Hi, I'd like us to develop an enclosed servo case packer. Our customers are smaller packing halls where two people per shift still set up cartons, fill them and close them by hand. The machine takes flat slotted cartons, sets them up, fills them and sends them out shut top and bottom, firm enough to palletise. We'd sell about 25 a year, each to order for one customer with his own packs, so whatever depends on the pack has to be easy to change. It's a premium machine: people pay for one that keeps running, so cost comes second.

Work from this job. Packs are 140 x 120 x 60 mm and 1 kg, arriving in single file, 140 side across, at 865 mm above the floor. They go 24 to a 400 x 300 x 300 case, at 35 packs a minute. Other products use cases down to 380 x 230 x 250, and one person should change over within an hour. An hour between carton refills, please. Closed cases leave onto a roller track at 800 mm. The floor space is 5.3 x 4.1 m with the doors shut and the operator's screen where he uses it, the ceiling is at 3.1 m, and the floor takes 4 tonnes. Some halls have only a door 1.8 m wide and 2.6 m high; it may come apart for that. There's 400 V three-phase, 11 kW, and air at 6 bar. The halls are dry but full of card dust. It needs CE marking, and nobody may reach anything that moves.

We're sheet-metal workers and machine builders. We can't grind, and at this number I won't pay for moulds or casting patterns.

# The design

**What the job asks**

24 packs make 24 kg. They fit the 400 x 300 case as two rows of three in four layers. At 35 packs a minute a case may take 41 s, so setting up and closing have plenty of time. Filling sets the pace.

I load from above. Pushing packs in from the side would need a whole layer collected first, and a pusher and collating table for each product. From above, one row of three is lifted at a time, and only the gripper plate, the pack guides and their stop belong to the pack. That makes eight picks a case.

An articulated robot could do it, but the packs never turn. They only go across 1.4 to 1.5 m and down 0.56 m. Two belt axes do that in less space and use the same parts as the carton picker.

I glue the cases. Tape heads are simpler, but each new reel must be threaded, while a glue tank is only topped up. Glue costs a 3.6 kW melter, which I accept.

**Four stations in a row**

Cases run 850 above the floor at a 750 pitch. At the first station the picker opens a carton and two end folders lift the short bottom flaps. On the way to the second, two nozzles lay glue under them. There the long flaps fold up, spreaders hold the top open and the packs go in. Just short of the third, a tucker folds the rear top flap. The next index glues and ploughs the top shut and brings the case under the press.

Fixed pockets would leave a 380 case 24 mm loose. So each pocket has a trailing and a leading flight on separate belt pairs, each pair with its own servo. Their phase sets the pocket length, with 2 mm of play at each wall.

Three full cases move at once. With 11 kg of belts and flights, at 5 m/s² and a friction of 0.3, the pull is 85 x 5 + 0.3 x 73.5 x 9.81 = 640 N. The 60-tooth AT10 wheels have a 95.5 mm radius, so that is 61 N·m. The 20:1 bevel gearmotor gives 85.

A full case at the second station rests on the two side folders, with a narrow shoe between them. Leaving the shoe out, each folder carries 120 N, centred 126 mm from its pivot: 15 N·m. One vane of this size gives 10 N·m, so these two actuators have twin vanes and 20. The margin is a quarter, and it shrinks if the air pressure drops. The loader's push on the last packs comes on top: before release it must be limited to what is left, 2 x 5 / 0.126 = 79 N less what the folders' own weight takes.

**Loader and picker**

All four belt axes share one build: a 20 mm aluminium bed, a size 20 rail with two blocks, and a 20 wide HTD 8M belt. The clamp holds ten teeth, so drive current is limited to 1400 N.

The loader's traverse moves about 40 kg. At 10 m/s² that takes 400 N, against 740 rated. Its lift carries 15 kg with tool and packs: 15 x (9.81 + 10) = 297 N, also against 740. Each pack hangs on two 65 N cups and needs 20 N to lift, and 1 x (9.81 + 10 / 0.5) = 30 N as the traverse starts, at a friction of 0.5.

The head hangs about 330 mm out from the traverse rail. That gives roughly 63 N·m of roll, or 32 per block, and 57 as the lift starts. A 17.8 kN block with raceways about 10 mm off centre should take some 180. If that is the usual rating for 50 km, 32 gives (180 / 32)³ x 50 = 8900 km. At 2 km an hour that is 4400 hours, without starts, stops and shocks. The life with them has to be worked out before release, and a larger or second rail fitted if it is too short.

The beam behind it is an 80 x 180 x 6 steel tube. At the farther row it overhangs its column by 877 mm, and 40 kg bends it by about 0.07 mm. The columns will add to that.

The picker lifts about 18 kg. At 5 m/s² that is 270 N, and its 0.75 kW right-angle servo gives 370. That motor lies flat because it must pass the magazine's upright rods. To open the carton, two cups swing 90° about the corner crease. A shaft there would stand in the carton's way, so a toothed sector runs on a curved rail round it. A 24-tooth pinion drives its 150-tooth pitch.

**Cartons for an hour**

Folded flat, a carton is 6 mm thick. The magazine holds about 800 mm of them on a 10° slope, which is 133 cartons or 91 minutes at the asked rate. They weigh 56 kg. Two belts carry them, with about 950 N available against less than 300 N of friction.

Magazine width, top retainer and closer height are motor-driven by 20 x 4 trapezoidal screws. Their lead angle is 4°, so they lock themselves and need no brake. The remaining settings are slots and slides, held by screws or clamp levers. Motors on all of them would shorten a changeover, but add drives and cables that stand still nearly all the time.

**What we make and what we buy**

With 25 a year and no moulds or patterns, nearly everything is sawn or laser-cut. The frames are S235 box tube, welded and powder-coated, with 160 mm posts. Most machine plates are aluminium, and most of what rubs on card is stainless or acetal. The belt shafts are bright bar in insert bearings with set screws, so we grind nothing.

We buy servos, rails, belts, bearings, valves, melter, controls and door locks.

A 2440 wide frame won't pass a 1.8 m door. It is therefore two modules, 1540 and 900 wide, joined by M12 screws and dowels. The traverse beam spans both and comes off for the move, as does the magazine.

**Cables, assembly and service**

The cabinets hang over the doors, with sealed cable slots and filtered vents. Cables leave at the back along a tray. Energy chains take them to the moving carriages. Folder hoses enter between the two runs of the transport belts.

The frames come first, then the lane, which everything else is set to. Air units, loader, picker, conveyors, closer and magazine follow, the larger ones built on the bench. Doors, roof, cabinets and screen arm close it up. Four door leaves on each long side give access, and the air valves sit directly behind those beside the case lane.

**Check against the brief**

- **35 packs a minute:** to be tested. A pick takes two traverses of 0.95 s, four lifts of 0.49 s and about 0.3 s for the vacuum: 4.2 s. Eight picks and a 2 s case change make 35 s, or 41 packs a minute. So 133 cases take 78 of the 91 minutes between refills. That leaves 13 to refill and catch up, and packs arriving during a stop need 35 x 0.12 = 4.2 m of queue a minute.
- **Case sizes:** missed at 230 wide, and still to be tested there once the ploughs fit. Most settings cover 200 to 320 wide and 340 to 420 long, and the closer can drop 160 mm and needs 50. But the ploughs move in only 20 of the 35 mm wanted a side, and one of the picker's four cups overhangs so narrow a carton and shuts off. Before release these cases need a second pair of ploughs with wings 35 - 20 = 15 mm farther in, and swapping them adds to the changeover.
- **Changeover within an hour:** to be tested. The lane must be emptied first, and there are many hand settings. If a timed trial takes over an hour, the slowest of them must get scales, stops or drives.
- **An hour between refills:** met, 91 minutes.
- **Infeed and outfeed:** met. The infeed belt runs at 863.5 mm. Cases roll off at about 818, an 18 mm drop to the track.
- **Floor space:** met, 4.71 x 3.63 m with the screen arm straight out, but without the magazine's hood; to be checked again with it.
- **Ceiling:** met, 2.76 m with the retainer fully raised; the hood over it has to stay below 3.1.
- **4 tonnes:** I estimate 3 tonnes; to be weighed.
- **Doorway:** met, 1.59 m wide and 2.30 m high for the larger stripped module.
- **11 kW:** to be measured. Melter, glue heads and 24 V supply take up to 5.3 kW, which leaves 5.7 for servos that rarely pull together.
- **6 bar air:** to be tested. The actuators are rated at the full 6 bar, so a drop in the supply comes straight off their force, and the side folders have only a quarter to spare under a full case. At 15 / 20 x 6 = 4.5 bar nothing is left, so the pressure switch must stop the machine above that.
- **Card dust:** to be tested. Rail blocks and bearings are sealed, but the vent filters will need regular cleaning.
- **CE marking and guarding:** missed at the magazine, whose feed belts, side guides and top retainer move within reach; the rest is to be assessed. Eighteen door locks open only after the servos have stopped and the air is dumped, and a light curtain watches the outfeed. Another weak spot is the magazine's mouth, which is open above the stack. The picker is held to a safe low speed unless two photocells see cartons there. Before release a hood must enclose the magazine and its mouth, with a lid locked like the doors, so that belts, guides, retainer and picker all stand still before anyone can reach in. It adds length and height, for which 5.3 - 4.71 = 0.59 m and 3.1 - 2.76 = 0.34 m are left, and each refill will stop the whole machine. Its shape round the moving guides and the retainer, and the way its lid opens for a refill, still have to be worked out, and the end door must swing less, since it now opens over the magazine's side. The model still lacks both this hood with its lid and the second pair of ploughs.
- **Firm enough to palletise:** to be tested. The press holds the top joint with 400 N, but only the loader and the packs' weight press the bottom one. How hard and how long the loader presses the first packs still has to be set.
- **Cost:** not costed.

design.py (build123d, millimetres) builds the pieces and their assembly, and ends with product, the parts list, where each made piece names the folder of its shop programs. Its other words: bodies: what moves as one, the first standing still; joins: how the copies of a body hold; joints: a tree, each at 0 in the pose drawn; stops: copies that meet at the end of a range; couples: gears, screws, belts and cables; cables: drawn only; order: each copy with the way it comes from, and how far; show: about six seconds of the product at work; yearly: how many are made in a year; spec: the ratings, loads, sizes and flows of such a product; drives: what moves each axis; tools: tool points with their payload. Part 1 of 8:

FILE: design.py
import math
from collections import Counter, defaultdict

from build123d import *

# x runs across the end face, y along the doors away from the magazine, z up.


def grid(xs, ys):
    return [(x, y) for x in xs for y in ys]


def spaced(first, last, count):
    return [first + (last - first) * k / (count - 1) for k in range(count)]


def ring(d, count, start=0):
    return [(d / 2 * math.cos(a := math.radians(start + 360 * k / count)), d / 2 * math.sin(a)) for k in range(count)]


def slanted(start, length, angle):
    return start[0] + length * math.cos(math.radians(angle)), start[1] + length * math.sin(math.radians(angle))


# ---- Screws: set screws and those on moving links get threadlocker; those that bear on plastics get it too, and 1 N m only ----
PITCH = {3: 0.5, 4: 0.7, 5: 0.8, 6: 1.0, 8: 1.25, 10: 1.5, 12: 1.75, 14: 2.0, 16: 2.0, 20: 2.5}
CLEARANCE = {3: 3.4, 4: 4.5, 5: 5.5, 6: 6.6, 8: 9, 10: 11, 12: 13.5, 14: 16, 16: 17.5}
TAP_DRILL = {3: 2.5, 4: 3.3, 5: 4.2, 6: 5.0, 8: 6.8, 10: 8.5, 12: 10.2, 14: 12.0, 16: 14.0, 20: 17.5}
CAP_HEAD = {3: (5.5, 2.5), 4: (7, 3), 5: (8.5, 4), 6: (10, 5), 8: (13, 6), 10: (16, 8), 12: (18, 10), 16: (24, 14)}  # ISO 4762: head, key
BUTTON_HEAD = {4: (7.6, 2.2, 2.5), 5: (9.5, 2.75, 3), 6: (10.5, 3.3, 4), 8: (14, 4.4, 5), 10: (17.5, 5.5, 6)}  # ISO 7380: head, height, key
HEX_HEAD = {5: (8, 3.5), 6: (10, 4), 8: (13, 5.3), 10: (16, 6.4), 12: (18, 7.5), 14: (21, 8.8)}  # ISO 4017: flats, height
WASHERS, PANE_HOLE = {5: ("Wide washer", 1.2), 6: ("Washer M6", 1.6)}, 7  # plastics have room to swell under their washers
DOWEL = (8, 28)
SLACK = 2  # of a belt's idle run
THIN_WALL = 26  # a tapped hole runs right through anything thinner

# ---- Belt axes: one build for picker and loader ----
BED_T, BED_W, BED_END = 20, 170, 120  # thickness, width, length past each end of the travel
RAIL_W, RAIL_H, RAIL_PITCH, RAIL_Y, RAIL_OVER = 20, 17.5, 120, -45, 85  # size 20 profile rail, lightly loaded: every second hole of its 60 pitch is used, and the others are capped
BLOCK_H, BLOCK_W, BLOCK_L, BLOCK_GAP, BLOCK_HOLES = 30, 44, 77.5, 80, grid((-18, 18), (-16, 16))
PULLEY_TEETH, BELT_W, BELT_T, BELT_Y, BELT_Z = 24, 20, 3, 30, 4  # HTD 8M
PULLEY_D, PULLEY_OVER = 59.8, 70
CARRIAGE_T, CLAMP_TEETH, BELT_PITCH, BELT_HOLDS = 15, 10, 8, 1400  # the drives' current is limited to what ten teeth of the belt hold, in N
CLAMP_L = CLAMP_TEETH * BELT_PITCH
SERVO_L, SERVO_FLANGE, SERVO_PILOT, SERVO_BOLTS, SERVO_SHAFT, SERVO_REACH, SERVO_KEY = 270, 80, 70, ring(90, 4, 45), 19, 36, 6
SERVO_150 = "servo gearmotor 400 V 1.5 kW, planetary gearbox 5:1, absolute encoder, brake"
BELT_SERVOS = {"Servo": (740, 180), "Angle servo": (370, -90)}  # the rated pull on the belt in N, and how the case is turned on its flange
RAIL_20 = "profile rail and carriage 20, standard, 17.8 kN"
IDLER = "idler pulley HTD 8M, 24 teeth, on two sealed ball bearings and an eccentric sleeve"
COVER_T, COVER_Z, COVER_FROM, COVER_L = 2, 27, 10, 935  # a belt's cover passes under the carriage


# ---- Frames: two welded modules of box tube ----
WIDTH, LENGTH, ROOF, CLEAR, MODULE = 2440, 3330, 2300, 135, 1540
POST, POST_WALL, FOOT_T, CAP_T, LID_T = 160, 5, 20, 10, 3
POST_L = ROOF - LID_T - CAP_T - CLEAR - FOOT_T
BEAM_W, BEAM_H, BEAM_WALL, BEAM_TOP, FLOOR_T = 80, 140, 5, 2250, 3
SPAN, SILL_Z, BEAM_Z, FLOOR = LENGTH - 2 * POST, CLEAR + BEAM_H / 2, BEAM_TOP - BEAM_H / 2, CLEAR + BEAM_H + FLOOR_T
BAND_OUT, BAND_LOW, LINTEL_H = 90, 1963, 30
LEG_W, LEG_D, LEG_TOP, SHOE_T, LANE_LOW, BRIDGE_Z = 30, 60, 800, 10, 695, 1800
LANE_X, LANE_HALF, LANE_LEGS, CLOSER_Y = 620, 370, (620, 1760, 2290), 2500
FEED_X, FEED_HALF, FEED_LEGS = 2055, 97, (300, 1050)
MELTER_X, MELTER_Y, MELTER_FEET = 2000, 2700, 186
INLET_X, INLET_Y = MODULE - POST - 40, LENGTH - POST - 40
TRAVERSE_Y, TRAVERSE_Z, TRAVERSE_END, BEAM_PAD_T, COLUMN_TOP, COLUMN_IN, TIE_Y = 1335, 1660, 430, 12, 1750, 80, 215
END_SILLS = (200, 3050)  # cross sills under the ends of the floors
COLUMN_Y = TRAVERSE_Y + BED_T + 1.5 * BEAM_W + BEAM_PAD_T
ROOF_BEAMS = (1300, 1700, 2400)
REACH_X, REACH_Z, REACH_STUBS, PAD_T = 995, 2160, (250, 520), 15
ARM_X, ARM_Y = 120, 2480
UPRIGHT_XY, ROOF_ARM_Z, CROSS_BAR, CROSS_BAR_L, CELL_IN, SHOE_BOLTS = (762, 250), 2190, (50, 25), 625, 40, [(-22, -36), (22, 36)]  # the upright behind the portal, and its like bars
UPRIGHT_AT, RAIL_Z, REST_YS, REST_T = 490, 1415, (920, 1650, 2440, 3120), 6
DOOR_OUT, DOOR_LOW, DOOR_TOP, MULLION_Y = 35, 138, 1912, 1832
DOOR_PIVOTS, END_PIVOT, LUG_T = (25, MULLION_Y - 18, MULLION_Y + 18, 3313), 1556, 8
MAG_PAD_T, MAG_PAD, STUD_L, EARTH_YS = 15, (20, 140, 300, 700), 16, (260, 2320)
FOOT = "levelling foot M20 x 140, base 80, 1500 kg"

# ---- Case lane ----
CASE_L, CASE_W, CASE_H, FLAP, CARD, SCORE_STEP = 400, 300, 300, 140, 3, 3.2
FLAPS = {"far flap": (0, CASE_W, CASE_L), "front flap": (90, CASE_L, CASE_W), "near flap": (180, CASE_W, CASE_L), "rear flap": (270, CASE_L, CASE_W)}
SPREAD, END_SPREAD, SPRUNG_BACK = 40, 13, 10  # degrees: long and short top flaps under the spreaders, and long ones let go
LANE_Z, INDEX, ERECT_Y, POCKET_PLAY = 850, 750, 250, 2  # running height, pitch of the stations, first station, play at each wall
LOAD_Y, LEAD_IN, LEAD_ANGLE = ERECT_Y + INDEX, 10, 30  # second station; the bevel on flights and guides
LANE_T, SHAFT_Z, TAIL_Y, HEAD_Y, CHUTE_Y, SHAFT_D, SHAFT_KEY, SHAFT_CHAMFER = 20, 740, 20, 2720, 2900, 30, 8, 0.4
WIDTH_SET, LENGTH_SET, PLOUGH_SET = (-50, 10), (-30, 10), (-20, 10)  # settings, outward: each side for cases 200 to 320 wide, each end for 340 to 420 long, the ploughs
WHEEL_D, WHEEL_W, WHEEL_TEETH, CARRY_W, CARRY_T, CARRY_PITCH, CARRY_L = 190, 27, 60, 25, 4.5, 10, 8 * INDEX  # AT10 wheels and their belts
TRACK, LEAD_TRACK, LINK_TRACK = 315, 280, 250  # belts of the trailing flights, of the leading flights, and from the second servo's shaft
LINK_Y, LINK_D, LINK_TEETH, FREE_BORE = HEAD_Y - 650, 94, 30, 55
GROOVE_H, GROOVE_W, GROOVE_FLANK = 2.5, 5, 25  # the AT10 tooth gap: depth, width at the root, flank angle
INDEX_TURN = 360 * INDEX / (WHEEL_TEETH * CARRY_PITCH)  # degrees of the head shaft from station to station
CARRY_Z, FLIGHT_T, FLIGHT_LOW, FLIGHT_TOP, PROFILE_T, PROFILE_H = SHAFT_Z + WHEEL_D / 2, 20, 30, 85, 10, 25
STRIP_W, STRIP_H, SKID_X, SKID_YS, SKID_NOSE = 60, 20, 90, (1205, 2760), 6
RIB_TOP, EAR_TOP, FLAP_SLOT, FLAP_RAIL_W, FLAP_RAIL_X = CARRY_Z - STRIP_H, 839, (90, 165), 40, 176  # the long bottom flaps hang through the slots
RIB_NOTCH, RIB_NOTCH_Z, RIB_SHOULDER = (118, 264), 780, TRACK + 20
BEARER_T, BEARER_Z, BEARER_BOLTS, FOLDER_TIE_AT = 10, 750, (205, 235), (243, 792)  # the bearers of a flap rail and a side folder slide across the ribs
TABLE_T, VANE, VANE_L, HUB_RISE, FOLD_OUT, FOLDER_W, FOLDER_T, SIDE_FOLDER_X, SIDE_FOLDER_L = 12, 66, 72, 41, 46, 100, 3, 198, 400
FOLD_Z, SIDE_FOLD_Z, BOTTOM_SHOE_T, SHOE_SCREW_ZS = LANE_Z + CARD - HUB_RISE, LANE_Z - HUB_RISE, 8, (780, 802)
RIBS = {570: "Slotted rib", LOAD_Y - (SIDE_FOLDER_L + LANE_T) / 2 - 1 - BEARER_T: "Slotted rib", LOAD_Y + (SIDE_FOLDER_L + LANE_T) / 2 + VANE_L + BEARER_T: "Lane rib", 1900: "Lane rib", 2400: "Lane rib"}
RIB_YS, BETWEEN_RUNS = list(RIBS), 668  # hoses come in from the side at this height, over the returning flights
GUIDE_LOW, GUIDE_TOP, GUIDE_T, GUIDE_START, GUIDE_STANDS = 925, 965, 20, 120, (845, 2203)
STAND_LOW, STAND_TOP, LEVER_Y, GUIDE_ARM_T, GUIDE_BLOCK_Y, GUIDE_ROD_D, GUIDE_ROD_YS = 730, 880, 42, 4, 1130, 16, (-25, 25)
FOLDER_SHIFT, BRACKET_BOLTS, APRON_YS = (FOLDER_W - VANE_L) / 2, (20, 54), (1795, 2120)
AIR_Y, AIR_Z, EJECTOR_Y, VALVES, VALVE_PITCH = 550, 505, 1180, 9, 21
GUIDE_X, CHUTE_Z, CHUTE_FALL, CHUTE_L, OUTFEED_Z = CASE_W / 2 + POCKET_PLAY, 810, 4, 420, 985  # inside of a guide; the outfeed falls in degrees
SHAFT_OUT, GEAR_KEY, GEAR_T = 105, 50, 80  # a driven shaft's end in its gear, the key there, and the gear's depth
SHAFT_HOLE, TAKE_UP, NUT_PLATE_T, GLUE_X, GLUE_Y, GLUE_PLATE_T, INSULATOR_T, NOZZLE_GAP = 46, 6, 15, 62, 680, 10, 10, 15
GEAR_BOLTS, BEARING_BOLTS = grid((-30, 30), (-30, 30)), [(-58.5, 0), (58.5, 0)]
BEVEL = "servo gearmotor 400 V 1.5 kW, bevel gearbox 20:1, hollow shaft 30, absolute encoder, brake"
FLANGE_BEARING = "flanged ball bearing unit, oval cast housing, size 206, shaft 30, two bolts 117 apart"
ROTARY = "pneumatic vane actuator size 32, 6 bar, 10 N m, on two ball bearings, with set end stops and switches"
TWIN_ROTARY = "pneumatic vane actuator size 32, two vanes, 90 degrees, 6 bar, 20 N m, on two ball bearings, with set end stops and switches"
CARRY_BELT = "timing belt AT10, polyurethane on steel cords, 25 wide, 6000 long, with eight welded profiles that have M5 inserts"
DOUBLE_WHEEL = "double timing pulley AT10, 60 and 30 teeth, for 25 belts, on two sealed ball bearings and a sleeve, bore 30"
CARDBOARD, SPREAD_CASE = "#9a8558 paint", "corrugated slotted case 400 x 300 x 300, top open"

# ---- Picker and loader ----
REACH, PICK_LIFT, TRAVERSE, LOAD_LIFT, TRAVERSE_AT, RUN_OUT = 700, 400, 1632, 600, 355, 60  # the traverse has its run-out past the belt and past the near row
LIFT_OFFSET, ARM, ARM_WALL, ARM_AT, FLANGE_T = 150, 60, 4, 35, 10
STACK = BLOCK_H + CARRIAGE_T + BED_T  # from one bed's face to the next
CUP_Z, CUP_L, CUP_D, CUP_STEM, FITTING_L, CUP_BAR_T, HEAD_Z, HEAD_T = 1030, 35, 50, 20, 26, 12, 60, 15  # a cup's length is that under vacuum
PICK_TOP, LOAD_LOW, GRIP_LOW, GRIP_T = 2120, 1385, 915, 10  # carriages at their ends; underside of the gripper at its lowest
GEAR_MODULE, SECTOR_TEETH, PINION_TEETH, PINION_AT = 2, 150, 24, 60
SECTOR_Z, SECTOR_T, CURVE_R, CURVE_W, CURVE_H, CURVE_ENDS = 32, 10, 100, 12, 11, (PINION_AT - 15, PINION_AT + 105)  # size 12 curved rail
PINION_XY = ring(GEAR_MODULE * (SECTOR_TEETH + PINION_TEETH), 1, PINION_AT)[0]
LOADER_OUT, CARRIAGE_HALF, SECTOR_ENDS = 225, 75, (10.8, 171.6)
HEAD_OFF, STUB, STUB_DROP, COLUMNS, COLUMN_D, COLUMN_L = 105, 50, 42, grid((-28, 28), (-46, 46)), 25, 535  # the loader's head stands beside its lift
BLOCK_XS, BLOCK_HALF, CUP_VALVE_L = (-55, 115), 72, 215
BLOCK_Z = LOAD_LOW - STUB_DROP - GRIP_LOW - GRIP_T  # heights in the head count from the top of the gripper plate
BRACE = (100, COLUMN_L - FLANGE_T - BLOCK_Z + (STUB + FLANGE_T) / 2)  # its foot lies so far across and down
BRIDGE_XS, BRIDGE_Y, CROSS_BAR_X, CROSS_BAR_Z = (1671, 1709), 700, 1260, 1574  # the cross bars in front of the loader
PITCH_L, PITCH_RISE, PITCH_FOOT_T, CHEEK_T, PITCH_BOLTS = 120, 45, 12, 15, grid((-20, 20), (-42, 42))  # the picker's head tips to the lean of the blanks
PICKER_ARM_LOW = CUP_Z + HEAD_Z + HEAD_T + PITCH_RISE + VANE / 2 + PITCH_FOOT_T
PITCH_ROTARY = "pneumatic vane actuator size 32, two vanes, body 120 long, through shaft, foot mount, 6 bar, 32 N m, on two ball bearings, with set end stops and switches"
CHAIN_W, CHAIN_H, CHAIN_WALL, CHAIN_R, CHAIN_LEG, CHAIN_SCREWS, CHAIN_OUT, SHELF_AT = 60, 26, 3, 60, 110, (-95, -70), 105, 50
CHAIN_SPAN, CHAIN_LEAD = 2 * CHAIN_R + CHAIN_H, SHELF_AT - sum(CHAIN_SCREWS) / 2  # over both runs; from a lift bed's middle to the bend of its level chain
CHAIN_RUNS = {"Traverse": (TRAVERSE - TRAVERSE_AT + 20, TRAVERSE_AT + 50), "Loader lift": (LOAD_LIFT + 20, 60), "Reach": (REACH + 20, 40), "Picker lift": (20, PICK_LIFT + 60)}
TRAY_XS, REACH_TRAY_YS, REACH_TRAY_Z, REACH_TRAY_WINDOWS = (660, WIDTH - 15), (135, 915), 1796, ((30, 400), (440, 750))
PACK, GRIP_CUP_X, ROW_X = (140, 120, 60), 40, 72  # two cups to a pack; two rows of three packs to a layer
GRIP_CUPS = grid((-GRIP_CUP_X, GRIP_CUP_X), (-PACK[1], 0, PACK[1]))
ANGLE_SERVO = "servo gearmotor 400 V 0.75 kW, right-angle planetary gearbox 5:1, absolute encoder, brake"
CURVED_RAIL = "curved profile rail and ball carriage 12, radius 100, 120 degrees, tapped from below, 4.7 kN"
ENERGY_CHAIN = "energy chain 60 x 26, bend radius 60, with end links, cut to length"

# ---- Infeed and grouping belts ----
SIDE_T, SIDE_LOW, SIDE_TOP, INFEED_END, NOSE_OUT, FEED_END, BEARING_PAD_T = 8, 620, 866, -450, 32, 1400, 20
DRUM_D, DRUM_W, DRUM_Z, BAND_W, BAND_T, NOSE_D, NOSE_AXLE, BED_IN, CONVEYOR_BED_L = 160, 174, 782, 170, 1.5, 16, 10, 95, 230
FEED_IN, NOSE_Z, SNUB = FEED_HALF - SIDE_T, DRUM_Z + (DRUM_D - NOSE_D) / 2, (455, 790)  # the snub roller wraps the infeed belt round its drive drum
CONVEYORS = {"infeed": (-350, 560), "grouping": (880, 1300)}  # tail and head drums; both belts run level, nose to nose
NOSES = {"infeed": (INFEED_END + 12, 715), "grouping": (745,)}
PACK_GUIDE_X, PACK_GUIDE_OUT, PACK_GUIDE_T, PACK_STOP_Y, PACK_STOP_T, PACK_STOP_H = PACK[0] / 2 + POCKET_PLAY, FEED_HALF + 6, 20, LOAD_Y + 1.5 * PACK[1], 20, 40
PANE_XS, PANE_TOP, PACK_WINDOW, KICK_X = (1870, WIDTH - POST - 2), 1260, (SIDE_LOW - 8, 960), 1898
NOSE_ROLLER = "nose roller 16 x 174, on two sealed ball bearings and a fixed axle"
TUNNEL, TUNNEL_POSTS = (1925, 2185, 1030, 1227), (-280, -80)
# ---- Closer ----
CLOSE_DECK, CLOSE_DECK_T, CLOSE_HALF, CLOSE_GUIDE_Y, CLOSE_RANGE = 1320, 15, 330, 2250, (-160, 140)
CLOSE_SHAFT_X, CLOSE_SCREW_X = 250, 180  # both stand beside the case's way
TUCK_Y, TUCK_SWEEP, NOSE_Y, CLOSE_BAR_Y, GUN_Y, GUN_X, SHOE_END, PLOUGH_Y = 1580, 110, 1650, 1730, 1975, 40, 2460, 1990
PRESS_STROKE, PRESS_PLATE_T, PRESS_YOKE = 125, 6, 56
CASE_TOP = LANE_Z + CASE_H
PLOUGH_T, PLOUGH_IN, PLOUGH_W, PLOUGH_L, WING_Z, HOLD_Z = 4, 75, 40, 750, CASE_TOP + 65, CASE_TOP + 7
PLOUGH_HANGERS = (("Wing hanger", 190, 175, WING_Z), ("Plough hanger", PLOUGH_IN + PLOUGH_W / 2, 680, HOLD_Z))
# ---- Flap spreaders at the loading station ----
SPREADER_X, SPREADER_Z, SPREADER_TILT, SPREADER_SWING = 281, CLOSE_DECK + TABLE_T + VANE / 2, 55, 42
PADDLE_L, PADDLE_BEND, BLADE_L, HORN_L, BLADE_HALVES = 169, 80, 61, 40, (170, 184, 226)  # half widths: tip, between the horns, over the horns
SHELF_BOLT_YS, BEAM_END, DIP, DIP_Z = (138, 164), 2620, (1225, 1310), (1070, 1120)  # the far beam dips under the loader's way
ROW_RAIL_YS, ROW_RAIL_Z, HANGER_Y, NODE_Y, NODE_Z, EXIT_SENSOR = (780, 1360), CLOSE_DECK - 17, 1135, 1945, 1262, (2680, 1342)
# ---- Format drives, lead screws and guide shafts ----
SLIDER, SLIDER_BORE, GUIDE_D, HEX, JOURNAL, LEAD = 60, 30, 25, 12, 15, 4
FORMAT_W, FORMAT_BOLTS, SPACER_T, NUT_BOLTS, SLIDER_BOLTS = 75, ring(60, 4, 45), 25, [(-21, 0), (21, 0)], [(-16, 95), (16, 95)]
COLLAR_W, CLOSE_SHAFT_L, HEX_PLAY = 16, 750, 0.36  # hexagon bores take drawn bar as it comes
FORMAT_DRIVE = "positioning actuator, servo motor 24 V 140 W, worm gearbox 40:1, hollow shaft, absolute encoder, fieldbus"
LEAD_SCREW = "trapezoidal lead screw 20 x 4 with machined ends and flanged bronze nut"
FORMAT_THRUST = 2500  # N, from 5 N m on the screw
PRESS = "guided air cylinder, bore 32, stroke 125, 6 bar, with end switches"
DRUM = "idler drum 160 x 174, crowned, on two sealed ball bearings and a fixed axle"

# ---- Magazine, in its own axes: x across, v down the slope into the machine, n square to the slope ----
SLOPE, MAG_Y, MAG_Z, MID_X = 10, -310, 822, MODULE / 2
HOUSING_X, HOUSING_T, HOUSING_FRONT = 177, 3, -508
CHEEK = [(300, 0), (HOUSING_FRONT, 0), (HOUSING_FRONT, -500), (319, -601), (402, -586)]
CHEEK_SCREWS = [(-460, -25), (-125, -25), (90, -25), (345, -470), (365, -550)]
MAG_PLATE_T, MAG_TUBE, DECK_T = 12, 80, 8
MAG_BOLTS = grid((45, 115), (340, 660))
PORTAL_X, PORTAL_W, PORTAL_D, PORTAL_N, PORTAL_BAR = 320, 30, 90, 1765, 50
BAR_T, NEAR_BAR, FAR_BAR, SCREW_N, SHAFT_VS, SCREW_VS = 15, 300, 1290, 46, (-430, -790), (-546, -700)  # the screws pull between the shafts
GUIDE_XS, GUIDE_PLATE_T, GUIDE_END, GUIDE_NS = (470, 1170), 6, -1070, (100, 290)
FEED_VS, FEED_N, FEED_D, FEED_NECK, FEED_BED_W, CARRIER_SCREWS = (-62, -917), 150, 60, 65, 60, grid((-44, 44), (0,))
STACK_RAIL_N, STACK_RAIL, RAIL_OFF, STACK_VS, EXIT_V = 245, 20, 10, (-345, -450), -12
SLIDER_X, SLIDER_T, SLIDER_PLAY, SHOE_VS, STACK_STOPS = -55, 20, 0.3, (-20, -180), (-1025, 55)  # the stack slider's back, its plates, its shoes behind its post, its rear stop and the way to its front stop
LEDGE_N, LEDGE_LIP = FEED_N + FEED_D / 2 + BELT_T - 0.5, 8
GUIDE_TRAVELS, RETAINER_TRAVEL = ([-30, 270], [-290, 10]), [-900, 10]
JACK_X, JACK_V, JACK_N, ROD_V, RIGHT_ROD_X, BRACKET_T, SLIDE_N, SLIDE_BAR, END_T = 382, 47, 440, 118, 1195, 10, 1690, 45, 40
ROD_LOW, RETAINER_N, CLAMP_X, FINGER_DROP, FINGER_TILT = JACK_N - 30, 1570, 720, 42, 20
ROD_TIP, ROD_SET = (3, 4), (-70, 5)
SLEEVE_TUBE, SLEEVE_WALL, SLEEVE_D, SLEEVE_L, BOSS_T, TORQUE_ARM = 45, 8, 40, 310, 20, 85  # the retainer runs on two bushes in its sleeve, and floats on the far rods
FEED_UNIT = "feed pulley 60 x 50 with hexagon bore, on sealed ball bearings and a flanged carrier"
FEED_DRIVE = "geared motor 24 V 120 W, planetary and worm gearbox 100:1, hollow shaft, encoder"
JACK = "screw jack: bevel gearbox 1:1 with trapezoidal lead screw 20 x 4 and flanged bronze nut"

# ---- Doors: each about its hinge tube, x along the leaf, z inward ----
HINGE_D, LEAF_T, DOOR_H, DOOR_MID, WINDOW_H, LATCH_MARGIN = 32, 3, DOOR_TOP - DOOR_LOW, (DOOR_TOP + DOOR_LOW) / 2, 1496, 100
LEAVES = {"Wide": (1023, 775), "Second": (760, 545), "Third": (698, 545), "Last": (761, 450)}  # width from the hinge, window
DOOR_RAIL, DOOR_RAIL_ZS, LOCK_IN, LOW_LOCK_Z, HIGH_LOCK_Z = 30, (223, 1887), 70, 185, 1850  # a leaf is locked at both corners of its free edge
STILE, GASKET, PANE_T, HANDLE_D, HANDLE_OUT = 20, 10, 6, 35, 50
PULL_W, PULL_OUT, PULL_FOOT, PULL_IN, PULL_L = 35, 25, 14, 41, 1610  # the profile handle of each leaf, and its place from the free edge
LOCK_YS = [pivot + (-1) ** k * (width - LOCK_IN) for k, (pivot, (width, _)) in enumerate(zip(DOOR_PIVOTS, LEAVES.values()))]
PLUG_D, PLUG_L, PLUG_T = 27.5, 20, 2
END_DOOR_TOP, END_DOOR_W, END_CUT = ROOF - 7, 700, 325
# ---- Cabinet band ----
BAND_H, CABINET_L, FRONT_L, SHEET_T, PANEL_T, CABINET_Y = ROOF - BAND_LOW, 1000, 494, 2, 6, POST + 5
FRONT_IN, FAN_X = 32 - BAND_OUT, 10
FRONT_PIVOT, FRONT_PIN_D, LOCK_EDGE, TONGUE_IN, FRONT_SWING = 12, 6, 68, 40.5, 112  # concealed hinge pins and lock tongues
STOP_PLATE, STOP_NOTCH = (60, 48), (26, 9.5)
CABINET_LOCK = "quarter-turn cabinet lock, double-bit, M22 x 1.5"
CORNER_LOW, LOCK_ZS, SLOT_Z, SLOT, SLOT_PITCH = 1935, (2028, 2200), BAND_LOW + 35, (295, 34), 315
TRAY_X, TRAY_W, TRAY_LOW, HANGER_YS = 220, 100, BAND_LOW + 3, (520, 1205, 2165, 3080)
SWITCH_Y, SWITCH_Z, CURTAIN_X = LENGTH - 50, 1600, 230
# ---- Screen arm ----
ARM_Z, ARM_REACH, ARM_PLAY, ARM_TUBE, ELBOW_R, ELBOW_LEG, SCREEN_TOP = 2435, 1095, 0.5, (60, 80), 50, 85, 1900
SWIVEL = "support arm roof swivel with elbow, 300 degrees, friction ring and settable stops, cast aluminium, for 60 x 80 profile"
COUPLING = "support arm panel coupling, 300 degrees, friction ring and stops, cast aluminium, for 60 x 80 profile"
ARM_SWING, SCREEN_TURN, COUPLING_LOW = [-122, 69], 6, 84  # the arm's stops are set where the panel would strike the enclosure
SCREEN = "operator panel 24 V 40 W, 18.5 inch touch screen"
BOARD, BOARD_UP, BOARD_HOLES, TERMINAL_XS, TERMINAL_Y = (100, 70), 13, grid((-45, 45), (-30, 30)), spaced(30, -30, 5), -28

# ---- Cables and hoses ----
CROSS_Z, HIGH_Z, GROUND_Z, LANE_PITCH = 2098, 2236, FLOOR + 18, 12
MOTOR_CABLE, SIGNAL, HOSE = 11, 6, 8
GREY, AIR, WIRE, EARTH = "#a4a6a8 rubber", "#c5ccd2 rubber", "#2b4fa0 rubber", "#7fb030 rubber"

X, Y, Z = Vector(1, 0, 0), Vector(0, 1, 0), Vector(0, 0, 1)
BASE = (Align.CENTER, Align.CENTER, Align.MIN)
PLACES, BODY_OF, MOTORS, CHAINS, COUNT = {}, {}, {}, {}, Counter()
HOLES, DRILLED = defaultdict(dict), {}
JOINS, JOINTS, COUPLES, DRIVES, STOPS, CABLES, ORDER = [], [], [], [], [], [], []
BENCHES = [ORDER]


# ---- Sketch and solid features ----
def rect(x0, x1, y0, y1, r=0, mode=Mode.ADD):
    with Locations(((x0 + x1) / 2, (y0 + y1) / 2)):
        if r:
            RectangleRounded(abs(x1 - x0), abs(y1 - y0), r, mode=mode)
        else:
            Rectangle(abs(x1 - x0), abs(y1 - y0), mode=mode)


def disc(x, y, d, mode=Mode.ADD):
    with Locations((x, y)):
        Circle(d / 2, mode=mode)


def outline(*corners, mode=Mode.ADD):
    turning = sum(a[0] * b[1] - a[1] * b[0] for a, b in zip(corners, corners[1:] + corners[:1]))
    Polygon(*(corners if turning > 0 else corners[::-1]), align=None, mode=mode)


def box_tube(w, h, wall):
    RectangleRounded(w, h, 2 * wall)
    RectangleRounded(w - 2 * wall, h - 2 * wall, wall, mode=Mode.SUBTRACT)


def block(x0, x1, y0, y1, z0, z1, r=0, mode=Mode.ADD):
    face = Face.make_rect(x1 - x0, y1 - y0, Plane(origin=((x0 + x1) / 2, (y0 + y1) / 2, z0)))
    extrude(face.fillet_2d(r, face.vertices()) if r else face, amount=z1 - z0, dir=Z, mode=mode)


def rod(at, along, d, length, mode=Mode.ADD):
    add(Solid.make_cylinder(d / 2, length, Plane(origin=at, z_dir=along)), mode=mode)


def folded(t, *corners):
    """The section of a sheet bent at the corners, inside radius t; the metal lies left of the line."""
    points = [Vector(*c) for c in corners]
    ways = [(b - a).normalized() for a, b in zip(points, points[1:])]
    sides = []
    for off in (0, t):
        last, edges = points[0] + Z.cross(ways[0]) * off, []
        for corner, u, v in zip(points[1:], ways, ways[1:]):
            left = 1 if u.cross(v).Z > 0 else -1
            radius = 2 * t if left > 0 else t
            centre = corner - u * radius * math.tan(math.radians(u.get_angle(v)) / 2) + Z.cross(u) * radius * left
            a, b, c = (centre - Z.cross(w) * (left * radius - off) for w in (u, (u + v).normalized(), v))
            edges += [Edge.make_line(last, a), Edge.make_three_point_arc(a, b, c)]
            last = c
        sides.append(edges + [Edge.make_line(last, points[-1] + Z.cross(ways[-1]) * off)])
    ends = [Edge.make_line(sides[0][k] @ s, sides[1][k] @ s) for k, s in ((0, 0), (-1, 1))]
    face = Face(Wire(sides[0] + sides[1] + ends))
    add(face if face.normal_at().Z > 0 else -face)


def belt_loop(span, d, t):
    """Its lower run is taut on the wheels and its upper run is slack."""
    with Locations((span / 2, SLACK / 2)):
        SlotCenterToCenter(span, d + SLACK + 2 * t)
        SlotCenterToCenter(span, d + SLACK, mode=Mode.SUBTRACT)


def belt_round(t, *wheels):
    """A flat belt, anticlockwise round wheels (x, y, radius); it is bent backward over those with a negative radius."""
    centres, radii = [Vector(x, y) for x, y, _ in wheels], [r if r > 0 else r - t for *_, r in wheels]
    ahead = [(k + 1) % len(wheels) for k in range(len(wheels))]
    normals = []
    for k, n in enumerate(ahead):
        span = centres[n] - centres[k]
        normals.append(span.normalized().rotate(Axis.Z, -math.degrees(math.acos((radii[k] - radii[n]) / span.length))))
    for off, mode in ((t, Mode.ADD), (0, Mode.SUBTRACT)):
        edges = []
        for k, n in enumerate(ahead):
            meets, leaves = (centres[n] + normal * (radii[n] + off) for normal in (normals[k], normals[n]))
            edges += [Edge.make_line(centres[k] + normals[k] * (radii[k] + off), meets), Edge.make_tangent_arc(meets, Z.cross(normals[k]), leaves)]
        add(Face(Wire(edges)), mode=mode)


def conveyor_side():
    rect(INFEED_END + NOSE_OUT, FEED_END, SIDE_LOW, SIDE_TOP, 3)
    rect(INFEED_END, 0, 2 * NOSE_Z - SIDE_TOP, SIDE_TOP, 3)  # the ear holds the nose roller out in front
    for tail, head in CONVEYORS.values():
        disc(head, DRUM_Z, SHAFT_HOLE, mode=Mode.SUBTRACT)
        with Locations((tail, DRUM_Z)):
            SlotCenterToCenter(2 * TAKE_UP, CLEARANCE[10], mode=Mode.SUBTRACT)


def arc_band(r0, r1, a0, a1, mode=Mode.ADD):
    inner, outer = (Edge.make_circle(r, Plane.XY, a0, a1) for r in (r0, r1))
    face = Face(Wire([inner, outer, *(Edge.make_line(inner @ s, outer @ s) for s in (0, 1))]))
    add(face if face.normal_at().Z > 0 else -face, mode=mode)


def round_corner(part, x, y, r):
    fillet(part.edges().filter_by(Axis.Z).sort_by_distance((x, y, 0))[0], r)


def hexagon(flats, z0, z1, mode=Mode.ADD):
    extrude(Face(Wire.make_polygon([(x, y, z0) for x, y in ring(flats / math.cos(math.pi / 6), 6)])), amount=z1 - z0, dir=Z, mode=mode)


def screw_holes(part, piece):
    """Cuts the hole series that the assembly gives this piece: clearance, tapped and reamed holes."""
    cutters, DRILLED[piece] = [], []
    for (at, along), (kind, d, reach) in HOLES[piece].items():
        at, along = Vector(at), Vector(along)
        skins = sorted({round((p - at).dot(along), 3) for p, _ in part.part.find_intersection_points(Axis(at, along))})
        walls = [(a, b) for a, b in zip(skins[::2], skins[1::2]) if b > 0.01 and a < reach - 0.01]
        for a, b in walls:
            blind = b - a > THIN_WALL and b > reach + 2 * d if kind == "tap" else kind in ("seat", "socket")
            depth = reach - a + (math.ceil(1.5 * PITCH[d]) if kind == "tap" else 0) if blind else b - a
            mouth = Plane(origin=at + along * a, z_dir=along)
            if any(h["d"] == d and (h["at"] + h["along"] * h["depth"] / 2 - mouth.origin - along * depth / 2).length < 0.01 for h in DRILLED[piece]):
                continue  # a copy on the other side uses the same hole
            cutters.append(Solid.make_cylinder(d / 2, depth + (2 if blind else 4), mouth.offset(-2)))
            if blind and kind != "seat":
                core, deep = (TAP_DRILL[d] / 2, depth + math.ceil(2 * PITCH[d])) if kind == "tap" else (d / 2 - 0.1, depth + 0.5)
                cutters += [Solid.make_cylinder(core, deep, mouth), Solid.make_cone(core, 0, core / math.tan(math.radians(59)), mouth.offset(deep))]
            DRILLED[piece].append(dict(kind=kind, d=d, at=mouth.origin, along=along, depth=depth, blind=blind))
    if cutters:
        add(cutters, mode=Mode.SUBTRACT)


def screw_shank(d, length):
    tip = min(0.6, d / 10)
    rod((0, 0, 0), -Z, d, length - tip)
    add(Solid.make_cone(d / 2, d / 2 - tip, tip, Plane(origin=(0, 0, tip - length), z_dir=-Z)))


def make_cap_screw(d, length):
    head, key = CAP_HEAD[d]
    with BuildPart() as part:
        Cylinder(head / 2, d, align=BASE)
        chamfer(part.edges().sort_by(Axis.Z)[-1], d / 12)
        screw_shank(d, length)
        with BuildSketch(Plane.XY.offset(d)):
            RegularPolygon(key / 2, 6, major_radius=False)
        extrude(amount=-0.55 * d, mode=Mode.SUBTRACT)
    return part.part


def make_button_screw(d, length):
    head, height, key = BUTTON_HEAD[d]
    with BuildPart() as part:
        with BuildSketch(Plane.XZ):
            with BuildLine():
                Polyline((0.62 * key, height), (0, height), (0, 0), (head / 2, 0), (head / 2, 0.15 * height))
                RadiusArc((0.62 * key, height), (head / 2, 0.15 * height), 0.6 * head)
            make_face()
        revolve(axis=Axis.Z)
        screw_shank(d, length)
        with BuildSketch(Plane.XY.offset(height)):
            RegularPolygon(key / 2, 6, major_radius=False)
        extrude(amount=-0.6 * height, mode=Mode.SUBTRACT)
    return part.part


def make_hex_bolt(d, length):
    flats, height = HEX_HEAD[d]
    with BuildPart() as part:
        with BuildSketch():
            RegularPolygon(flats / 2, 6, major_radius=False)
        extrude(amount=height)
        screw_shank(d, length)
    return part.part


def make_set_screw(d, length):
    with BuildPart() as part:
        screw_shank(d, length)
        with BuildSketch():
            RegularPolygon(d / 4, 6, major_radius=False)
        extrude(amount=-0.5 * d, mode=Mode.SUBTRACT)
    return part.part


# ---- Placing, fastening and order ----
def on(origin, x_dir=X, z_dir=Z):
    return Plane(origin=origin, x_dir=x_dir, z_dir=z_dir).location


FZ, FX, FY = Location(), on((0, 0, 0), Y, X), on((0, 0, 0), X, -Y)  # faces that look up, right and to the front


def point(place, *at):
    return (place * Pos(*at)).position


def way(place, along):
    return point(place, *along) - place.position


def listed(vector):
    return [round(v, 4) + 0.0 for v in vector]


def piece_of(copy):
    return copy.rpartition("-")[0]


def set_down(piece, place, body):
    COUNT[piece] += 1
    copy = f"{piece}-{COUNT[piece]}"
    PLACES[copy], BODY_OF[copy] = place, body
    return copy


def step(names, come, travel):
    """come is a way, or a list of straight moves from the place outward."""
    how = {"path": [listed(move) for move in come]} if isinstance(come, list) else {"from": listed(come), "travel": travel}
    BENCHES[-1].append({"put": names, **how} if BENCHES[-1] else {"put": names})


def put(piece, place, body="frame", come=Z, travel=100):
    """Places a copy; it comes from that way in its own axes."""
    copy = set_down(piece, place, body)
    step([copy], come if isinstance(come, list) else way(place, come), travel)
    return copy


def put_unit(fixed, moving, place, bodies, come=Z, travel=100, shift=Location()):
    """Places the fixed and the moving part of a bought unit."""
    pair = [set_down(fixed, place, bodies[0]), set_down(moving, place * shift, bodies[1])]
    step(pair, way(place, come), travel)
    return pair


def bench():
    BENCHES.append([])


def lift_in(name, come, travel=600):
    """Ends what was built on the bench, and brings it in."""
    steps = BENCHES.pop()
    BENCHES[-1].append({"group": name, "steps": steps})
    step(["@" + name], come, travel)


def hole(copy, place, kind, d, reach):
    own = PLACES[copy].inverse() * place
    HOLES[piece_of(copy)][tuple(round(v, 3) + 0.0 for v in own.position), tuple(round(v, 6) + 0.0 for v in way(own, -Z))] = (kind, d, reach)


def seats(place, z, points, under):
    return [place * Pos(x, y, z) * Rot(180 * under, 0, 0) for x, y in points]


def screw(size, first, z, points, *rest, face=None, under=False, sunk=False, washer=False, inside=0, nut=0, then=()):
    """Screws with their heads at height z of the first copy (or of face): through it and the next ones, into the last."""
    head, thread = size.split()
    d, length = map(int, thread[1:].split("x"))
    piece = {"cap": "Cap screw ", "button": "Button screw ", "hex": "Hex bolt "}[head] + thread
    spots, names = seats(face or PLACES[first], z, points, under), []
    washer_piece, washer_t = WASHERS[d] if washer else (None, 0)
    for seat in spots:
        names.append(set_down(piece, seat * Pos(0, 0, washer_t), BODY_OF[rest[-1]]))
        for copy in (first, *rest[:-1]):
            hole(copy, seat, "clear", PANE_HOLE if washer and copy == first else CLEARANCE[d], length)
        hole(rest[-1], seat, *(("clear", CLEARANCE[d]) if nut else ("tap", d)), length)
        if sunk:
            hole(first, seat * Pos(0, 0, 30), "seat", CAP_HEAD[d][0] + 1 + 2 * washer, 30)
        if inside:  # the head lies in a tube, and passes a hole in the wall that is so far above it
            hole(first, seat * Pos(0, 0, inside), "plain", CAP_HEAD[d][0] + 2, inside / 2)
    out, travel = way(spots[0], Z), length + inside + 5
    if washer:
        step([set_down(washer_piece, seat, BODY_OF[rest[-1]]) for seat in spots], out, travel)
    step(names, [out * travel, *then] if then else out, travel)
    if nut:  # so far below the head, in a like tube
        backs = [seat * Pos(0, 0, -nut) * Rot(180, 0, 0) for seat in spots]
        for back in backs:
            hole(rest[-1], back * Pos(0, 0, inside), "plain", CAP_HEAD[d][0] + 10, inside / 2)
        step([set_down(f"Nut M{d}", back, BODY_OF[first]) for back in backs], -out, travel)
    return names


def bore(copy, kind, d, face, z, points, reach):
    """Plain or reamed holes, from height z of face downward."""
    for seat in seats(face, z, points, False):
        hole(copy, seat, kind, d, reach)


def dowel(first, face, z, points, second, inside=0):
    """The holes are reamed through both once they are aligned."""
    for seat in seats(face, z, points, False):
        for copy in (first, second):
            hole(copy, seat, "ream", DOWEL[0], DOWEL[1])
        if inside:
            hole(first, seat * Pos(0, 0, inside), "plain", 20, inside / 2)
        join("press", put("Dowel", seat * Pos(0, 0, DOWEL[1] / 3 * bool(inside)) * Rot(180, 0, 0), BODY_OF[second], -Z, DOWEL[1] + inside + 5), first, second)


def screw_in(piece, seat, d, length, *rest, shoulder=0):
    """A bought part with a threaded stem: through the copies, into the last."""
    for copy in rest[:-1]:
        hole(copy, seat, "clear", CLEARANCE[d], length)
    hole(rest[-1], seat, "tap", d, length)
    return put(piece, seat, BODY_OF[rest[-1]], travel=length + shoulder + 5)


def photocell(place, holder):
    """It looks through a hole in its holder."""
    copy = put("Photocell", place, BODY_OF[holder], travel=40)
    bore(holder, "plain", 14, place, 0, [(0, 0)], 45)
    screw("cap M3x20", copy, 16, grid((-15, 15), (0,)), holder)
    return copy


def stem(d, top, tip, pitch=None, male=True):
    return [{"male": male, "d": d, "pitch": pitch or PITCH[d], "from": [0, 0, top], "to": [0, 0, tip]}]


def set_screw(d, length, copy, seat, deep=20):
    hole(copy, seat * Pos(0, 0, 20), "tap", d, 20 + length)
    return put(f"Set screw M{d}x{length}", seat, BODY_OF[copy], travel=length + deep)


def weld(copy, *others):
    return join("weld", copy, *others)


def join(kind, copy, *others):
    JOINS.extend([copy, other, kind] for other in others)
    return copy


def thread_on(piece, place, body):
    """A belt, spliced endless where it runs."""
    copy = set_down(piece, place, body)
    BENCHES[-1].append({"put": [copy], "in_place": "threaded"})
    return copy


def joint(name, kind, base, place, axis=Z, **more):
    JOINTS.append({"name": name, "type": kind, "on": base, "moves": name, "at": listed(place.position), "axis": listed(way(place, axis)), **more})


def setting(name, base, place, axis, travel, clamp, **more):
    """A slide that is set by hand at a change of format, and clamped."""
    joint(name, "slide", base, place, axis, range=list(travel), holds_by=list(clamp), **more)


def drive(name, unit, rated, peak, speed, brake=False):
    MOTORS[name] = unit[0]
    DRIVES.append({"joint": name, "by": list(unit), "rated": rated, "peak": peak, "speed": speed, "brake": brake})


def copies(piece, shape):
    return [place * shape for copy, place in PLACES.items() if piece_of(copy) == piece]


def threads(piece):
    return [{"male": False, "d": h["d"], "pitch": PITCH[h["d"]], "from": listed(h["at"]), "to": listed(h["at"] + h["along"] * h["depth"])} for h in DRILLED.get(piece, []) if h["kind"] == "tap"]


def made(piece, material, finish, **more):
    return {"folder": piece.lower().replace(" ", "_"), "material": material, "finish": finish, "threads": threads(piece), **more}


def bought(piece, name, material, finish, grams, own_threads=(), **more):
    return {"bought": name, "material": material, "finish": finish, "grams": grams, "threads": threads(piece) + list(own_threads), **more}


STEEL, STAINLESS, ALUMINIUM = "mild steel S235", "stainless steel 304", "aluminium 6061-T6"
WHITE, SILVER, DARK, BLACK = "#e9e9e7 paint", "#d4d6d8 paint", "#3c3f50 paint", "black plastic"
PAINTED, ANODISED, BRIGHT = (STEEL, WHITE), (ALUMINIUM, "aluminium"), (STAINLESS, "stainless steel")


def servo_case(length):
    """Planetary gear and servo motor behind the flange at z = 0, with encoder cap and two plugs."""
    half = SERVO_FLANGE / 2
    block(-half, half, -half, half, -30, 0, 6)
    rod((0, 0, 0), Z, SERVO_PILOT, 3)
    rod((0, 0, -30), -Z, SERVO_FLANGE - 2, 45)
    block(-half, half, -half, half, 35 - length, -75, 10)
    block(3 - half, half - 3, 3 - half, half - 3, -length, 35 - length, 12)
    for x in (-18, 18):
        rod((x, half - 4, 18 - length), Y, 22, 24)
    rod((0, 0, 3), -Z, 40, 43, mode=Mode.SUBTRACT)


def servo_shaft():
    """The gear's planet carrier with its keyed shaft."""
    rod((0, 0, 2), -Z, 39.9, 41.9)
    rod((0, 0, 2), Z, SERVO_SHAFT, SERVO_REACH - 2)
    block(8, SERVO_SHAFT / 2 + 2.5, -SERVO_KEY / 2, SERVO_KEY / 2, 8, SERVO_REACH - 2)


def keyed_bore(d, key, length, z=0):
    rod((0, 0, z), Z, d, length, mode=Mode.SUBTRACT)
    block(0, d / 2 + key / 2, -key / 2, key / 2, z, z + length, mode=Mode.SUBTRACT)


def toothed_pulley(d, teeth, width):
    """Flanged both sides, from z = 0 up."""
    rod((0, 0, 0), Z, d, width + 4)
    add([Solid.make_cylinder(2.4, width + 4, Plane(origin=(x, y, 0))) for x, y in ring(d - 2, teeth, 180 / teeth)], mode=Mode.SUBTRACT)
    for z in (0, width + 2.5):
        rod((0, 0, z), Z, d + 6, 1.5)


def axis_bed(stroke):
    rect(-BED_END, stroke + BED_END, -BED_W / 2, BED_W / 2, 8)
    disc(stroke + PULLEY_OVER, BELT_Y, SERVO_PILOT + 0.4, mode=Mode.SUBTRACT)


def floor_sheet(width):
    """The loader's column stands on its cross sill, through the notch."""
    rect(0, width, 0, SPAN, 5)
    rect(width - COLUMN_IN - BEAM_H / 2 - 10, width + 20, COLUMN_Y - POST - BEAM_W / 2 - 10, COLUMN_Y - POST + BEAM_W / 2 + 10, 10, mode=Mode.SUBTRACT)


def chain_run(behind, ahead):
    block(-behind, ahead, 0, CHAIN_H, -CHAIN_W / 2, CHAIN_W / 2)
    block(-behind, ahead, CHAIN_WALL, CHAIN_H, CHAIN_WALL - CHAIN_W / 2, CHAIN_W / 2 - CHAIN_WALL, mode=Mode.SUBTRACT)


def rail_holes(stroke):
    count = int((stroke + 2 * RAIL_OVER - 20) // RAIL_PITCH) + 1
    return [(stroke / 2 + (k - (count - 1) / 2) * RAIL_PITCH, 0) for k in range(count)]


def rail_bar(x0, x1, play=0, mode=Mode.ADD):
    w, waist = RAIL_W / 2 + play, 7.3 + play
    side = [(w, 0), (w, 8), (waist, 10), (waist, 12), (w, 14), (w, RAIL_H + play)]
    corners = [(x0, y, z) for y, z in side] + [(x0, -y, z) for y, z in side[::-1]]
    extrude(Face(Wire.make_polygon(corners)), amount=x1 - x0, dir=X, mode=mode)


def profile_rail(stroke):
    rail_bar(-RAIL_OVER, stroke + RAIL_OVER)
    add([Solid.make_cylinder(4.75, 9, Plane(origin=(x, y, 9))) for x, y in rail_holes(stroke)], mode=Mode.SUBTRACT)

def belt_axis(name, title, place, base, stroke, at, servo, speed):
    """A bed with rail, belt and servo; the carriage stands at 'at' of the stroke. Gives bed, blocks, clamp, the carriage's seat and the motor."""
    bed = put(title + " bed", place * Pos(0, 0, -BED_T), base)
    rail = set_down(title + " rail", place * Pos(0, RAIL_Y, 0), base)
    blocks = [set_down("Rail block", place * Pos(at + s * BLOCK_GAP / 2, RAIL_Y, 0), name) for s in (-1, 1)]
    step([rail], way(place, Z), 40)
    screw("cap M5x20", rail, 9, rail_holes(stroke), bed)
    for copy, s in zip(blocks, (-1, 1)):
        step([copy], way(place, X * s), stroke + 200)
    for x in (-RAIL_OVER - 14, stroke + RAIL_OVER + 14):
        screw("cap M6x25", put("Buffer", place * Pos(x, RAIL_Y, 0), base), 12, [(0, 0)], bed)
    head, tail = (place * Pos(x, BELT_Y, 0) for x in (stroke + PULLEY_OVER, -PULLEY_OVER))
    force, turn = BELT_SERVOS[servo]
    motor = put_unit(servo, servo + " shaft", head * Pos(0, 0, -BED_T) * Rot(0, 0, turn), (base, name + " pulley"), -Z, 60, Rot(0, 0, -turn))
    screw("button M6x30", bed, 0, SERVO_BOLTS, motor[0], face=head)
    pulley = put("Drive pulley", head * Pos(0, 0, 2), name + " pulley")
    screw("button M6x16", pulley, 17, [(0, 0)], motor[1])
    sleeve, idler = put_unit("Idler sleeve", "Idler pulley", tail, (base, name + " idler"))
    screw("cap M10x30", sleeve, 15, [(0, 0)], bed)
    belt = thread_on(title + " belt", tail * Pos(0, 0, BELT_Z), base)
    clamp = put("Belt clamp", place * Pos(at, BELT_Y - PULLEY_D / 2 - BELT_T / 2, BLOCK_H), name)
    bore(clamp, "plain", 5, PLACES[clamp], 0, grid(spaced((BELT_PITCH - CLAMP_L) / 2, (CLAMP_L - BELT_PITCH) / 2, CLAMP_TEETH), (BELT_T / 2 + 1,)), BLOCK_H)
    joint(name, "slide", base, place * Pos(at, RAIL_Y, BLOCK_H), X, range=[-at, stroke - at])
    joint(name + " pulley", "hinge", base, head)
    joint(name + " idler", "hinge", base, tail)
    COUPLES.append({"follows": name + " pulley", "drive": name, "between": [pulley, clamp], "belt": belt})
    COUPLES.append({"follows": name + " idler", "drive": name + " pulley", "between": [idler, pulley], "belt": belt})
    drive(name, motor, force, min(3 * force, BELT_HOLDS), speed, True)
    return bed, blocks, clamp, place * Pos(at, 0, BLOCK_H), motor


def on_carriage(plate, t, axis):
    """Screws a plate of thickness t to the blocks and the belt clamp of an axis."""
    _, blocks, clamp, _, _ = axis
    for copy in blocks:
        screw(f"cap M5x{t + 5}", plate, BLOCK_H + t, BLOCK_HOLES, copy, face=PLACES[copy])
    screw(f"cap M5x{t + 15}", plate, t, grid((-18, 18), (-9,)), clamp, face=PLACES[clamp])


def plain_shaft(d, length):
    """Both sawn ends are linished to a lead-in."""
    bar = Solid.make_cylinder(d / 2, length)
    add(bar.chamfer(SHAFT_CHAMFER, None, bar.edges().filter_by(GeomType.CIRCLE)))


def keyed_shaft(length, keys):
    """Bright bar h9, which insert bearings take to 950 rpm; these shafts turn at 120 at most."""
    plain_shaft(SHAFT_D, length)
    for z in keys:
        extrude(key_face(z), amount=5, dir=X, mode=Mode.SUBTRACT)


def rib_outline():
    rect(LANE_T - LANE_HALF, LANE_HALF - LANE_T, 720, LEG_TOP)
    rect(-RIB_SHOULDER, RIB_SHOULDER, 720, RIB_TOP)
    for s in (-1, 1):
        rect(s * RIB_NOTCH[0], s * RIB_NOTCH[1], RIB_NOTCH_Z, LANE_Z, 5, mode=Mode.SUBTRACT)


def setting_slot(xs, y, travel, d, mode=Mode.SUBTRACT):
    """A slot along x for screws that stand at xs and move by travel in it; its ends are their stops."""
    first, last = min(xs) + min(travel), max(xs) + max(travel)
    with Locations(((first + last) / 2, y)):
        SlotOverall(last - first + d, CLEARANCE[d], mode=mode)


def timing_wheel(d, teeth, z=0):
    """Flanged both sides, its middle at z."""
    rod((0, 0, z - WHEEL_W / 2), Z, d, WHEEL_W)
    root, tip = d / 2 - GROOVE_H, d / 2 + GROOVE_H
    flank = [(r, GROOVE_W / 2 + (r - root) * math.tan(math.radians(GROOVE_FLANK))) for r in (root, tip)]
    section = Face(Wire.make_polygon([(r, s * half, z - WHEEL_W / 2) for s in (1, -1) for r, half in flank[::s]]))
    groove = Solid.extrude(section, Z * WHEEL_W)
    add([groove.rotate(Axis.Z, 360 * (k + 0.5) / teeth) for k in range(teeth)], mode=Mode.SUBTRACT)
    for s in (-1, 1):
        rod((0, 0, z + s * WHEEL_W / 2), Z * s, d + 6, 1.5)


def free_bore(play=0, mode=Mode.ADD):
    """The bearings of a free wheel, on their sleeve."""
    rod((0, 0, -12 - play), Z, FREE_BORE + 2 * play, 54 + 2 * play, mode=mode)
    rod((0, 0, -15), Z, 44 + 2 * play, 76, mode=mode)


def lead_in(x, y, toward, up):
    """The corner that a bevel takes off a section at x, y; the case comes down on the side that toward points to."""
    return (x, y), (x - toward * LEAD_IN, y), (x, y - up * LEAD_IN / math.tan(math.radians(LEAD_ANGLE)))


def flight_outline():
    end = TRACK + CARRY_W / 2
    half = [(end, CARRY_T + 1), (end, 40), (285, 40), (200, FLIGHT_TOP)]
    outline(*half, *[(-x, y) for x, y in half[::-1]])
    rect(-LINK_TRACK, LINK_TRACK, -20, FLIGHT_LOW, 4, mode=Mode.SUBTRACT)


def vane_case():
    block(-VANE / 2, VANE / 2, -VANE / 2, VANE / 2, -VANE_L, -2, 6)
    rod((0, 0, -22), Z, 20.1, 20, mode=Mode.SUBTRACT)


def vane_shaft():
    rod((0, 0, -21.9), Z, 20, 21.9)
    rod((0, 0, 0), Z, 12, 25)
    block(-7, -5, -7, 7, 2, 25, mode=Mode.SUBTRACT)


def key_face(z):
    with BuildSketch(Plane(origin=(SHAFT_D / 2 - 4, 0, z), x_dir=Z, z_dir=X)) as seat:
        SlotOverall(32, SHAFT_KEY)
    return seat.sketch


def case_walls():
    """With the short bottom flaps folded in, and the walls at the ends scored lower at the top."""
    block(-CASE_W / 2, CASE_W / 2, -CASE_L / 2, CASE_L / 2, CARD, CASE_H)
    block(CARD - CASE_W / 2, CASE_W / 2 - CARD, CARD - CASE_L / 2, CASE_L / 2 - CARD, 2 * CARD, CASE_H, mode=Mode.SUBTRACT)
    block(CARD - CASE_W / 2, CASE_W / 2 - CARD, CARD + FLAP - CASE_L / 2, CASE_L / 2 - CARD - FLAP, 0, CASE_H, mode=Mode.SUBTRACT)
    block(CARD - CASE_W / 2, CASE_W / 2 - CARD, -CASE_L, CASE_L, CASE_H - SCORE_STEP, CASE_H, mode=Mode.SUBTRACT)


def case_flap(width):
    with BuildSketch(Plane.XZ) as section:
        outline((0, 0), (CARD, CARD), (CARD, FLAP), (0, FLAP))
    extrude(section.sketch, amount=width / 2 - 4, both=True)


def sector_blank():
    arc_band(80, GEAR_MODULE * (SECTOR_TEETH / 2 + 1), *SECTOR_ENDS)


def involute(teeth, first, last):
    """The outline of teeth first to last, tooth 0 on +x; 20 degrees, with backlash."""
    pitch = GEAR_MODULE * teeth / 2
    base, root, tip = pitch * math.cos(math.radians(20)), pitch - 1.25 * GEAR_MODULE, pitch + GEAR_MODULE
    unwound = lambda r: math.tan(a := math.acos(min(base / r, 1))) - a
    half = lambda r: (math.pi * GEAR_MODULE / 4 - 0.05) / pitch + unwound(pitch) - unwound(r)
    flank = [(r, half(r)) for r in spaced(root, tip, 3 if teeth > 60 else 5)]
    tooth = [(r, -a) for r, a in flank] + flank[::-1]
    return [(r * math.cos(a + 2 * math.pi * k / teeth), r * math.sin(a + 2 * math.pi * k / teeth)) for k in range(first, last + 1) for r, a in tooth]


def format_case(length):
    """Worm head about z, the motor along -y, and the electronics box at its end."""
    half = FORMAT_W / 2
    rod((0, 0, -half), Z, 70, FORMAT_W)
    for x, y in FORMAT_BOLTS:
        rod((x, y, -half), Z, 15, FORMAT_W)
    rod((0, 0, 0), -Y, 50, 50)
    loft([Face(Wire.make_polygon([(x * w, -y, z * w) for x, z in ((-1, -0.6), (-0.6, -1), (0.6, -1), (1, -0.6), (1, 0.6), (0.6, 1), (-0.6, 1), (-1, 0.6))]))
          for y, w in ((45, 26), (75, 34), (92, 34), (92.5, 31), (length - 60, 31), (length - 59.5, 32.5), (length, 32.5))], ruled=True)
    block(-9, 9, -length + 8, -48, -35, 32)  # ribs over the tie bolts
    block(-35, 35, -length + 8, -48, -9, 9)
    block(-44, -28, 60 - length, 130 - length, -22, 22, 4)  # encoder
    block(-85, -20, -length, 65 - length, -30, 30, 5)
    for z in (-half, half - 4):  # the faces are sunk between hub and rim
        add(Solid.make_cylinder(22, 4, Plane.XY.offset(z)) - Solid.make_cylinder(17, 4, Plane.XY.offset(z)), mode=Mode.SUBTRACT)
    for z in (-14, 14):
        rod((-85, 33 - length, z), -X, 15, 9)
    rod((0, 0, -half), Z, 26.1, FORMAT_W, mode=Mode.SUBTRACT)


def format_hollow_shaft():
    rod((0, 0, -FORMAT_W / 2 - 6), Z, 26, FORMAT_W + 6)
    hexagon(HEX + HEX_PLAY, 5 - FORMAT_W / 2, FORMAT_W, mode=Mode.SUBTRACT)


def lead_screw(hex_end, journal, thread, tail):
    """From z = 0: hexagon, journal, thread, and a second journal."""
    hexagon(HEX, 0, hex_end)
    rod((0, 0, hex_end), Z, JOURNAL - 0.04, journal + thread + tail)
    rod((0, 0, hex_end + journal), Z, 20, thread)


def plough(s):
    """The wing's edge stands a long flap up, lets the glue guns by, and turns it inward; the ramp lays it down, and the strip holds it there."""
    with BuildSketch(Plane.YZ) as section:
        folded(PLOUGH_T, (0, WING_Z), (490, WING_Z), (610, HOLD_Z), (PLOUGH_L, HOLD_Z))
    extrude(section.sketch, amount=CLOSE_SHAFT_X, both=True)
    outer, strip = CLOSE_SHAFT_X - 28, PLOUGH_IN + PLOUGH_W
    with BuildSketch() as plan:
        outline(*[(s * x, y) for x, y in ((230, 0), (250, 0), (250, 80), (outer, 140), (outer, 350), (strip + 20, 465), (strip, 465), (strip, PLOUGH_L), (PLOUGH_IN, PLOUGH_L), (PLOUGH_IN, 465), (GUIDE_X, 350), (GUIDE_X, 140))])
        if s > 0:
            with Locations((CLOSE_SCREW_X - sum(PLOUGH_SET) / 2, CLOSE_GUIDE_Y - PLOUGH_Y)):
                SlotCenterToCenter(PLOUGH_SET[1] - PLOUGH_SET[0], 23, mode=Mode.SUBTRACT)
    extrude(plan.sketch, amount=CLOSE_DECK, mode=Mode.INTERSECT)


def lead_nut():
    rod((0, 0, 0), Z, SLIDER_BORE - 0.04, SLIDER)
    rod((0, 0, 0), -Z, 56, 10)
    rod((0, 0, -10), Z, 20.1, SLIDER + 10, mode=Mode.SUBTRACT)


def guide_outline():
    rect(GUIDE_END, -5, *GUIDE_NS)
    disc(FEED_VS[0], FEED_N, 20, mode=Mode.SUBTRACT)
    with Locations(*[(FEED_VS[1] + v, FEED_N) for v, _ in CARRIER_SCREWS]):  # the tail pulley slides to tension the belt
        SlotCenterToCenter(TAKE_UP, CLEARANCE[6], mode=Mode.SUBTRACT)


def clamp_plate():
    rect(-45, 45, -40, 100, 5)
    disc(-20, ROD_V - JACK_V, 30.4, mode=Mode.SUBTRACT)


def clamp_profile(top, play):
    """A T-slot round the stack rail; it rests on the rail's top."""
    half = STACK_RAIL / 2
    rect(SLIDER_X, -4, STACK_RAIL_N - 30, top)
    rect(-RAIL_OFF - STACK_RAIL - play / 2, play / 2 - RAIL_OFF, STACK_RAIL_N - half - play, STACK_RAIL_N + half + play - SLIDER_PLAY, mode=Mode.SUBTRACT)
    rect(-RAIL_OFF, 0, STACK_RAIL_N - 6, STACK_RAIL_N + 6, mode=Mode.SUBTRACT)


def window_of(leaf):
    width, window = LEAVES[leaf]
    return width - LATCH_MARGIN - window, width - LATCH_MARGIN


def door_leaf(leaf):
    rect(HINGE_D / 2, LEAVES[leaf][0], 2 - DOOR_H / 2, DOOR_H / 2 - 2, 2)
    rect(*window_of(leaf), -WINDOW_H / 2, WINDOW_H / 2, 3, mode=Mode.SUBTRACT)


def door_gasket(leaf):
    window = LEAVES[leaf][1]
    Rectangle(window + 2 * GASKET, WINDOW_H + 2 * GASKET)
    Rectangle(window, WINDOW_H, mode=Mode.SUBTRACT)


def door_pane(leaf):
    RectangleRounded(LEAVES[leaf][1] + 2 * (GASKET + STILE), WINDOW_H + 60, 6)


def elbow():
    """Legs along +x and -z, each with a socket for the arm's tube, and a way for the cables."""
    turn = Axis((ELBOW_R, 0, -ELBOW_R), -Y)
    for (w, h, r), mode, bend in (((72, 92, 26), Mode.ADD, True), ((44, 56, 12), Mode.SUBTRACT, True), ((ARM_TUBE[0] + ARM_PLAY, ARM_TUBE[1] + ARM_PLAY, 12), Mode.SUBTRACT, False)):
        face = Face.make_rect(w, h, Plane.YZ.offset(ELBOW_R))
        face = face.fillet_2d(r, face.vertices())
        if bend:
            revolve(face, turn, 90, mode=mode)
        extrude(face, amount=ELBOW_LEG - ELBOW_R, dir=X, mode=mode)
        extrude(face.rotate(turn, 90), amount=ELBOW_LEG - ELBOW_R, dir=-Z, mode=mode)


def shoulder_screw(length):
    rod((0, 0, 0), -Z, 10, 14)
    rod((0, 0, 0), Z, 12, length)
    rod((0, 0, length), Z, 18, 8)
    hexagon(6, length + 3.5, length + 8, mode=Mode.SUBTRACT)
